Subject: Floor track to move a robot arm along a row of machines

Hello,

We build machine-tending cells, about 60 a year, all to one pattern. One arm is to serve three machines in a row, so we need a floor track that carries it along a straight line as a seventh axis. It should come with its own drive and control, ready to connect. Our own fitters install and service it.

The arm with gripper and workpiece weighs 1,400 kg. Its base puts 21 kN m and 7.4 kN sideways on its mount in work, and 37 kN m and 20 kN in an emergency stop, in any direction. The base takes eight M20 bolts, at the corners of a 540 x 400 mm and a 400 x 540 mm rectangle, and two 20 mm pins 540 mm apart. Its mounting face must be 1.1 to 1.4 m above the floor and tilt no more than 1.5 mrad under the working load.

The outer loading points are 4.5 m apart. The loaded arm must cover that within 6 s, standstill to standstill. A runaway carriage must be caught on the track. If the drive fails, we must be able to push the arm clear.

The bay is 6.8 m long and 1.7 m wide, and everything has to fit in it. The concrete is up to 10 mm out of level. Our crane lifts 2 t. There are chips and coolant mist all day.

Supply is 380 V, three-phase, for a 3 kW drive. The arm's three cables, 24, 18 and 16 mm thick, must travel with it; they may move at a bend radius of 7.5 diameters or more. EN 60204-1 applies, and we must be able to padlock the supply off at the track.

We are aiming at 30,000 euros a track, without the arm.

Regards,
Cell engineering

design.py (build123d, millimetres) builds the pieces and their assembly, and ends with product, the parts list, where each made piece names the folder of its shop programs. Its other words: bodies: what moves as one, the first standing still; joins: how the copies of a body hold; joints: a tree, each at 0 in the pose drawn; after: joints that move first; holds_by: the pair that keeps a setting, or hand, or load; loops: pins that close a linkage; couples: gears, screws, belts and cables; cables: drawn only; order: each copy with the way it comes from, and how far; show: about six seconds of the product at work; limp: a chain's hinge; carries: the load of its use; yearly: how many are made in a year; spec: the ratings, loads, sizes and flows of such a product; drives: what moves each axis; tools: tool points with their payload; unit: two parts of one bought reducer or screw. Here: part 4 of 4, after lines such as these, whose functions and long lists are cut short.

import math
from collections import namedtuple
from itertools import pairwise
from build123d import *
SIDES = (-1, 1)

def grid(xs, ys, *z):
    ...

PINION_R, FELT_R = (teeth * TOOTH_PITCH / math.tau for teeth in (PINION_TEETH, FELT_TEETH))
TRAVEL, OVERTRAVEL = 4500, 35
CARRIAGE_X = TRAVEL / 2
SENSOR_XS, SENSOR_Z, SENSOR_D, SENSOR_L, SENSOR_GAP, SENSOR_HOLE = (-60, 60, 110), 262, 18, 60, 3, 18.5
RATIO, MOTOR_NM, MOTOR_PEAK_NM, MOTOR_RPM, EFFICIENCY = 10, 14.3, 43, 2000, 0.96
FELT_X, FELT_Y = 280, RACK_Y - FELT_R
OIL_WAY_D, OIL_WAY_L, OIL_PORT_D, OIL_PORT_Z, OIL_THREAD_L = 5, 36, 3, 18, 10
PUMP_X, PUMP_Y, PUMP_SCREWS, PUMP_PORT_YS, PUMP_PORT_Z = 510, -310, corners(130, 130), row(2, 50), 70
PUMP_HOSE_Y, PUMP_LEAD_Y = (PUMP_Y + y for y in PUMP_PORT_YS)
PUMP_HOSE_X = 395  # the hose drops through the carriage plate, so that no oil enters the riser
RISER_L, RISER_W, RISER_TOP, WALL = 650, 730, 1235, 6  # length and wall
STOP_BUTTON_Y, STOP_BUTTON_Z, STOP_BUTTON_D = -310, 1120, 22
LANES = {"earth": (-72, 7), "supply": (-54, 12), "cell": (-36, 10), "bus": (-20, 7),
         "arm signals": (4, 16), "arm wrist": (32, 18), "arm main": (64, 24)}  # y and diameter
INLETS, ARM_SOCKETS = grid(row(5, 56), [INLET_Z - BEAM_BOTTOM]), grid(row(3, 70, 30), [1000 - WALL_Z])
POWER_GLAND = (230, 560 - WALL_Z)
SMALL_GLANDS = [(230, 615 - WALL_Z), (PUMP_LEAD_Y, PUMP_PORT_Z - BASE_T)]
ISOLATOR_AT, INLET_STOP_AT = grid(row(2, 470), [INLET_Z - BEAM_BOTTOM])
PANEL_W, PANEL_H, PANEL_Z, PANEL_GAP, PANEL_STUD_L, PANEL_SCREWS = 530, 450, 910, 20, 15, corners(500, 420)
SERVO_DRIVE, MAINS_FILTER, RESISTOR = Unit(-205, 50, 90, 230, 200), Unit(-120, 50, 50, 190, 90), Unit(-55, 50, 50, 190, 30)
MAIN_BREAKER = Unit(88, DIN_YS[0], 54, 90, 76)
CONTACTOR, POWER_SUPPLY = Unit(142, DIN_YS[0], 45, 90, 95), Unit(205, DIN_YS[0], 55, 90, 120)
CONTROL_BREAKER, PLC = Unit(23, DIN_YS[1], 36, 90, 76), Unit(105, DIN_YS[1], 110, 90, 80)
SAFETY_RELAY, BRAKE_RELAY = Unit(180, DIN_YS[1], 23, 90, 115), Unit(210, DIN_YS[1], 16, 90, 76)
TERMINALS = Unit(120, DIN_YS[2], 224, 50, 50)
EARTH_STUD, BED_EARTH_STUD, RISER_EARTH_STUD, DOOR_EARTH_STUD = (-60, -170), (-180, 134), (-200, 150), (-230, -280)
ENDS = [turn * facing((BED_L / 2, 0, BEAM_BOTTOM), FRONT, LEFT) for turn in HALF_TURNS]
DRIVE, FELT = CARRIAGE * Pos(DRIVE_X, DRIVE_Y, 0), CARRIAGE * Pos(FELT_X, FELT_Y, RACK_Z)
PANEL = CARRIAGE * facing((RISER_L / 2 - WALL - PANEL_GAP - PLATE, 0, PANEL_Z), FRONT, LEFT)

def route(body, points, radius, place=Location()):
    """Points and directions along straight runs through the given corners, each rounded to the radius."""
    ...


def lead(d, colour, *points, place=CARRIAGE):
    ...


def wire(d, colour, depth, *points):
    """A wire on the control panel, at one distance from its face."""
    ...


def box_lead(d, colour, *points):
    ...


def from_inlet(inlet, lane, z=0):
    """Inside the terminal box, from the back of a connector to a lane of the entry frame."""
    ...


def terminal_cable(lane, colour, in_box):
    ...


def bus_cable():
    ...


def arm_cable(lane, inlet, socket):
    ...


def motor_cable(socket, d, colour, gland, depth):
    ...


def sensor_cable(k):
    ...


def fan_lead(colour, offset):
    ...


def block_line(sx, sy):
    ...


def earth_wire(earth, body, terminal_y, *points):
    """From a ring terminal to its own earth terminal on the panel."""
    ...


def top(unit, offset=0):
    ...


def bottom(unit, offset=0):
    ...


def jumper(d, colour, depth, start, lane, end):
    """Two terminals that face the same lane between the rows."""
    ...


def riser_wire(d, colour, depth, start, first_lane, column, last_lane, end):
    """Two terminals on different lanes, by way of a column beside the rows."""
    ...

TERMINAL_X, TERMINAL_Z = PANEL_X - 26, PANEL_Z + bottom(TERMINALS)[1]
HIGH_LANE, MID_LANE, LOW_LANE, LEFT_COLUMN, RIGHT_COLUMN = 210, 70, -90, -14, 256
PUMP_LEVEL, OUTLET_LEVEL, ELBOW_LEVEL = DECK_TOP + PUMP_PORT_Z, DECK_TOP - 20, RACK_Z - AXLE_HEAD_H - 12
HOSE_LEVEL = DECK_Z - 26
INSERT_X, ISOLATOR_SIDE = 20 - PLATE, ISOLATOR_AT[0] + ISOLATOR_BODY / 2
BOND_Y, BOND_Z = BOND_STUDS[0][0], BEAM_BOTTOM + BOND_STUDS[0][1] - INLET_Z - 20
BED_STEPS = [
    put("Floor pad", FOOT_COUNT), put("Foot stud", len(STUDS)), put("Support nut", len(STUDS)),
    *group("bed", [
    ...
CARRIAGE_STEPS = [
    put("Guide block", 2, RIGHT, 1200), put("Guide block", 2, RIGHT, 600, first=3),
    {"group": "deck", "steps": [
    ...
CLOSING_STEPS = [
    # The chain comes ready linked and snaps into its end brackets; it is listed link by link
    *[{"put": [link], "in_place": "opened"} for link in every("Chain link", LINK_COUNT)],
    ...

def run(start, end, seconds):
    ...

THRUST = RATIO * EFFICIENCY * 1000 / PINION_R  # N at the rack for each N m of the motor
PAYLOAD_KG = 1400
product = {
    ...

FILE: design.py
    "couples": [
        {"follows": "pinion", "drive": "travel", "ratio": math.degrees(1 / PINION_R), "between": ["Pinion-1", "Rack-5"], "unit": True},
        {"follows": "felt", "drive": "travel", "ratio": math.degrees(1 / FELT_R), "between": ["Felt pinion-1", "Rack-5"], "unit": True},
        {"follows": "rotor", "drive": "pinion", "ratio": RATIO, "between": ["Gearbox input-1", "Gearbox output-1"], "unit": True},
    ],
    "drives": [{"joint": "travel", "by": ["Motor stator-1", "Motor rotor-1"], "rated": round(MOTOR_NM * THRUST), "peak": round(MOTOR_PEAK_NM * THRUST),
                "speed": round(MOTOR_RPM / 60 / RATIO * math.tau * PINION_R), "brake": True}],
    "tools": [{"on": "Arm plate-1", "at": [CARRIAGE_X, 0, RISER_TOP], "payload_kg": PAYLOAD_KG}],
    # 380 V, three phases, 16 A: inlet connector, isolator on the inlet plate, chain cable 4 x 2.5, terminals, main breaker, contactor, filter, servo drive.
    # With the isolator off and padlocked, the track's supply is dead in tray, chain and riser. The arm is isolated at its own controller.
    # 24 V, 5 A: control breaker, power supply, terminals. It feeds PLC 0.5 A, drive logic 0.8, relays and coil 0.4, brake 1.1, pump 1.3, fan and sensors 0.2.
    # Motor, 9 A and 27 A peak: servo drive, orange cable 4 x 2.5 + 2 x 1. Brake: brake relay, switched by the drive, on that cable's pair.
    # Encoder: servo drive, green cable. Braking resistor: the drive's chopper; its thermal cut-out lies in series with the contactor's coil.
    # Fieldbus: arm's controller, cell connector, green chain cable, PLC, drive. It carries target, position and interlocks.
    # Sensors, yellow cables: home to the PLC; both overtravels, normally closed, to the drive's own limit inputs, which stop it without the PLC.
    # Pump: PLC relay output. Fan: 24 V terminals.
    # Both stop buttons and the cell's stop circuit (grey chain cable): safety relay; it orders a quick stop, then takes torque, contactor and brake off.
    # Each button's second pair of contacts returns by the grey cable to the arm controller's external stop input, so that it stops the arm too.
    # Protective earth: from the supply's inlet to a stud beside it, and through the chain cable to the terminals; from there to panel, riser and door.
    # A second earth of 10 mm2, for the filter's leakage, runs from the site's lug on the inlet plate through the chain to a terminal of its own.
    # Arm: main axes (10 x 6, 40 A), wrist axes and brakes (18 x 1.5, 16 A) and signals, from their inlets through the chain to the riser's back.
    # All seven cables in the chain are chain-rated, for a moving bend radius of 7.5 diameters.
    "cables": [
        box_lead(5, "black", (INSERT_X, INLETS[0][0], 0), (40, INLETS[0][0], 0), (40, ISOLATOR_SIDE, 0)),  # supply to the isolator
        terminal_cable("supply", "black", [(70, ISOLATOR_SIDE, 0), (70, LANES["supply"][0], 0)]),
        terminal_cable("earth", "green", [(4, BOND_Y, BOND_Z), (4, BOND_Y, BOND_Z - 28), (65, BOND_Y, BOND_Z - 28), (120, LANES["earth"][0], 0)]),
        terminal_cable("cell", "grey", from_inlet(1, "cell")),
        box_lead(6, "red", (45, INLET_STOP_AT[0], 0), (90, INLET_STOP_AT[0], 0), (90, 130, 24), (90, INLETS[1][0], 24),
                 (INSERT_X, INLETS[1][0], 24)),  # fixed stop button
        bus_cable(),
        arm_cable("arm signals", 2, 2),
        arm_cable("arm wrist", 3, 1),
        arm_cable("arm main", 4, 0),
        motor_cable(1, 14, "orange", POWER_GLAND, 150),
        motor_cable(0, 8, "green", SMALL_GLANDS[0], 100),
        *[sensor_cable(k) for k in range(len(SENSOR_XS))],
        lead(8, "grey", (PUMP_X - 70, PUMP_LEAD_Y, PUMP_LEVEL), (TERMINAL_X, PUMP_LEAD_Y, PUMP_LEVEL), (TERMINAL_X, PUMP_LEAD_Y, 540),
             (TERMINAL_X, -200, 640), (TERMINAL_X, -200, TERMINAL_Z)),  # pump
        fan_lead("red", 0),
        fan_lead("black", 4),
        wire(4, "red", 12, (-STOP_BUTTON_Y, STOP_BUTTON_Z - PANEL_Z - 21), (-STOP_BUTTON_Y, MID_LANE), (SAFETY_RELAY.x, MID_LANE), top(SAFETY_RELAY)),
        jumper(4, "red", 12, (8 - STOP_BUTTON_Y, STOP_BUTTON_Z - PANEL_Z - 21), LOW_LANE, top(TERMINALS, 98)),  # on to the arm's stop input
        riser_wire(5, "black", 20, top(TERMINALS, -60), LOW_LANE, LEFT_COLUMN, MID_LANE, bottom(MAIN_BREAKER)),
        jumper(5, "black", 20, top(MAIN_BREAKER), HIGH_LANE, top(CONTACTOR)),
        riser_wire(5, "black", 36, bottom(CONTACTOR, -10), MID_LANE, LEFT_COLUMN, LOW_LANE, bottom(MAINS_FILTER)),
        jumper(5, "black", 75, top(MAINS_FILTER), HIGH_LANE, top(SERVO_DRIVE)),
        jumper(4, "white", 20, top(RESISTOR), HIGH_LANE, top(SERVO_DRIVE, 20)),
        jumper(3, "black", 44, bottom(MAIN_BREAKER, -18), MID_LANE, top(CONTROL_BREAKER, -9)),
        riser_wire(3, "black", 44, bottom(CONTROL_BREAKER), LOW_LANE, RIGHT_COLUMN, MID_LANE, bottom(POWER_SUPPLY)),
        riser_wire(3, "blue", 28, top(POWER_SUPPLY), HIGH_LANE, RIGHT_COLUMN, LOW_LANE, top(TERMINALS, 105)),
        *[wire(d, "blue", 22, bottom(unit), (unit.x, top(TERMINALS)[1])) for d, unit in ((8, PLC), (5, SAFETY_RELAY), (3, BRAKE_RELAY))],
        *[wire(3, "blue", 27, start, (start[0], lane), (RESISTOR.x + RESISTOR.w / 2, lane))
          for start, lane in ((top(SAFETY_RELAY), MID_LANE - 8), (bottom(CONTACTOR, 10), MID_LANE + 8))],  # contactor's coil, through the cut-out
        jumper(3, "blue", 12, top(TERMINALS, 20), LOW_LANE, bottom(SERVO_DRIVE, -20)),  # 24 V for the drive's logic
        jumper(4, "yellow", 30, top(TERMINALS, 35), LOW_LANE, bottom(SERVO_DRIVE, -20)),  # overtravel inputs
        jumper(5, "green", 58, bottom(PLC), LOW_LANE, bottom(SERVO_DRIVE, 25)),
        jumper(4, "yellow", 90, bottom(SAFETY_RELAY), LOW_LANE, bottom(SERVO_DRIVE, 25)),
        jumper(4, "blue", 51, bottom(BRAKE_RELAY), LOW_LANE, bottom(SERVO_DRIVE, 10)),
        lead(3, "green", (EARTH_STUD[0] + 20, EARTH_STUD[1], 3), (-28, EARTH_STUD[1], 3), (-8, TERMINALS.y, 22),
             (TERMINALS.x - TERMINALS.w / 2, TERMINALS.y, 22), place=PANEL),  # earth of the panel
        {"d": 3, "finish": "green plastic", "through": route("bed", [
            (BED_EARTH_STUD[0] + x, BED_EARTH_STUD[1], z) for x, z in ((20, 8), (51.5, 8))], 12, ENDS[1])},  # earth of the bed
        earth_wire(2, "carriage", -40, (200, 310, 615), (200, 280, TERMINAL_Z - 55)),
        earth_wire(3, "door", -105, (-260, 270, 530), (-230, 200, 480), (-270, 230, 440), (-250, 295, 440)),  # with a slack loop for the door
        lead(8, "black", (PUMP_X - 70, PUMP_HOSE_Y, PUMP_LEVEL), (PUMP_HOSE_X, PUMP_HOSE_Y, PUMP_LEVEL), (PUMP_HOSE_X, PUMP_HOSE_Y, HOSE_LEVEL),
             (130, PUMP_HOSE_Y, HOSE_LEVEL), (130, -70, HOSE_LEVEL), (130, 0, OUTLET_LEVEL), (54, 0, OUTLET_LEVEL)),  # lubricant
        *[block_line(sx, sy) for sx, sy in grid(SIDES, SIDES)],
        lead(4, "white", (0, 42, OUTLET_LEVEL), (0, 200, OUTLET_LEVEL), (0, 260, ELBOW_LEVEL), (120, FELT_Y, ELBOW_LEVEL),
             (FELT_X - 16, FELT_Y, ELBOW_LEVEL)),
    ],
    "order": BED_STEPS + CARRIAGE_STEPS + CLOSING_STEPS,
    "show": run(0, -TRAVEL, 5.25) + run(-TRAVEL, 1200 - TRAVEL, 2.25),
    "carries": [{"on": ["Arm plate-1"], "newtons": round(9.81 * PAYLOAD_KG)}],
    "spec": {
        "grams": 1660 * 1000,
        "volts": 380,
        "watts": 3000,
        "flows": [{"of": "oil", "bar": 1, "in": (FELT * Pos(0, 0, 2)).position, "out": (FELT * Pos(0, -6, OIL_PORT_Z)).position, "bore": 2}],
    },
}
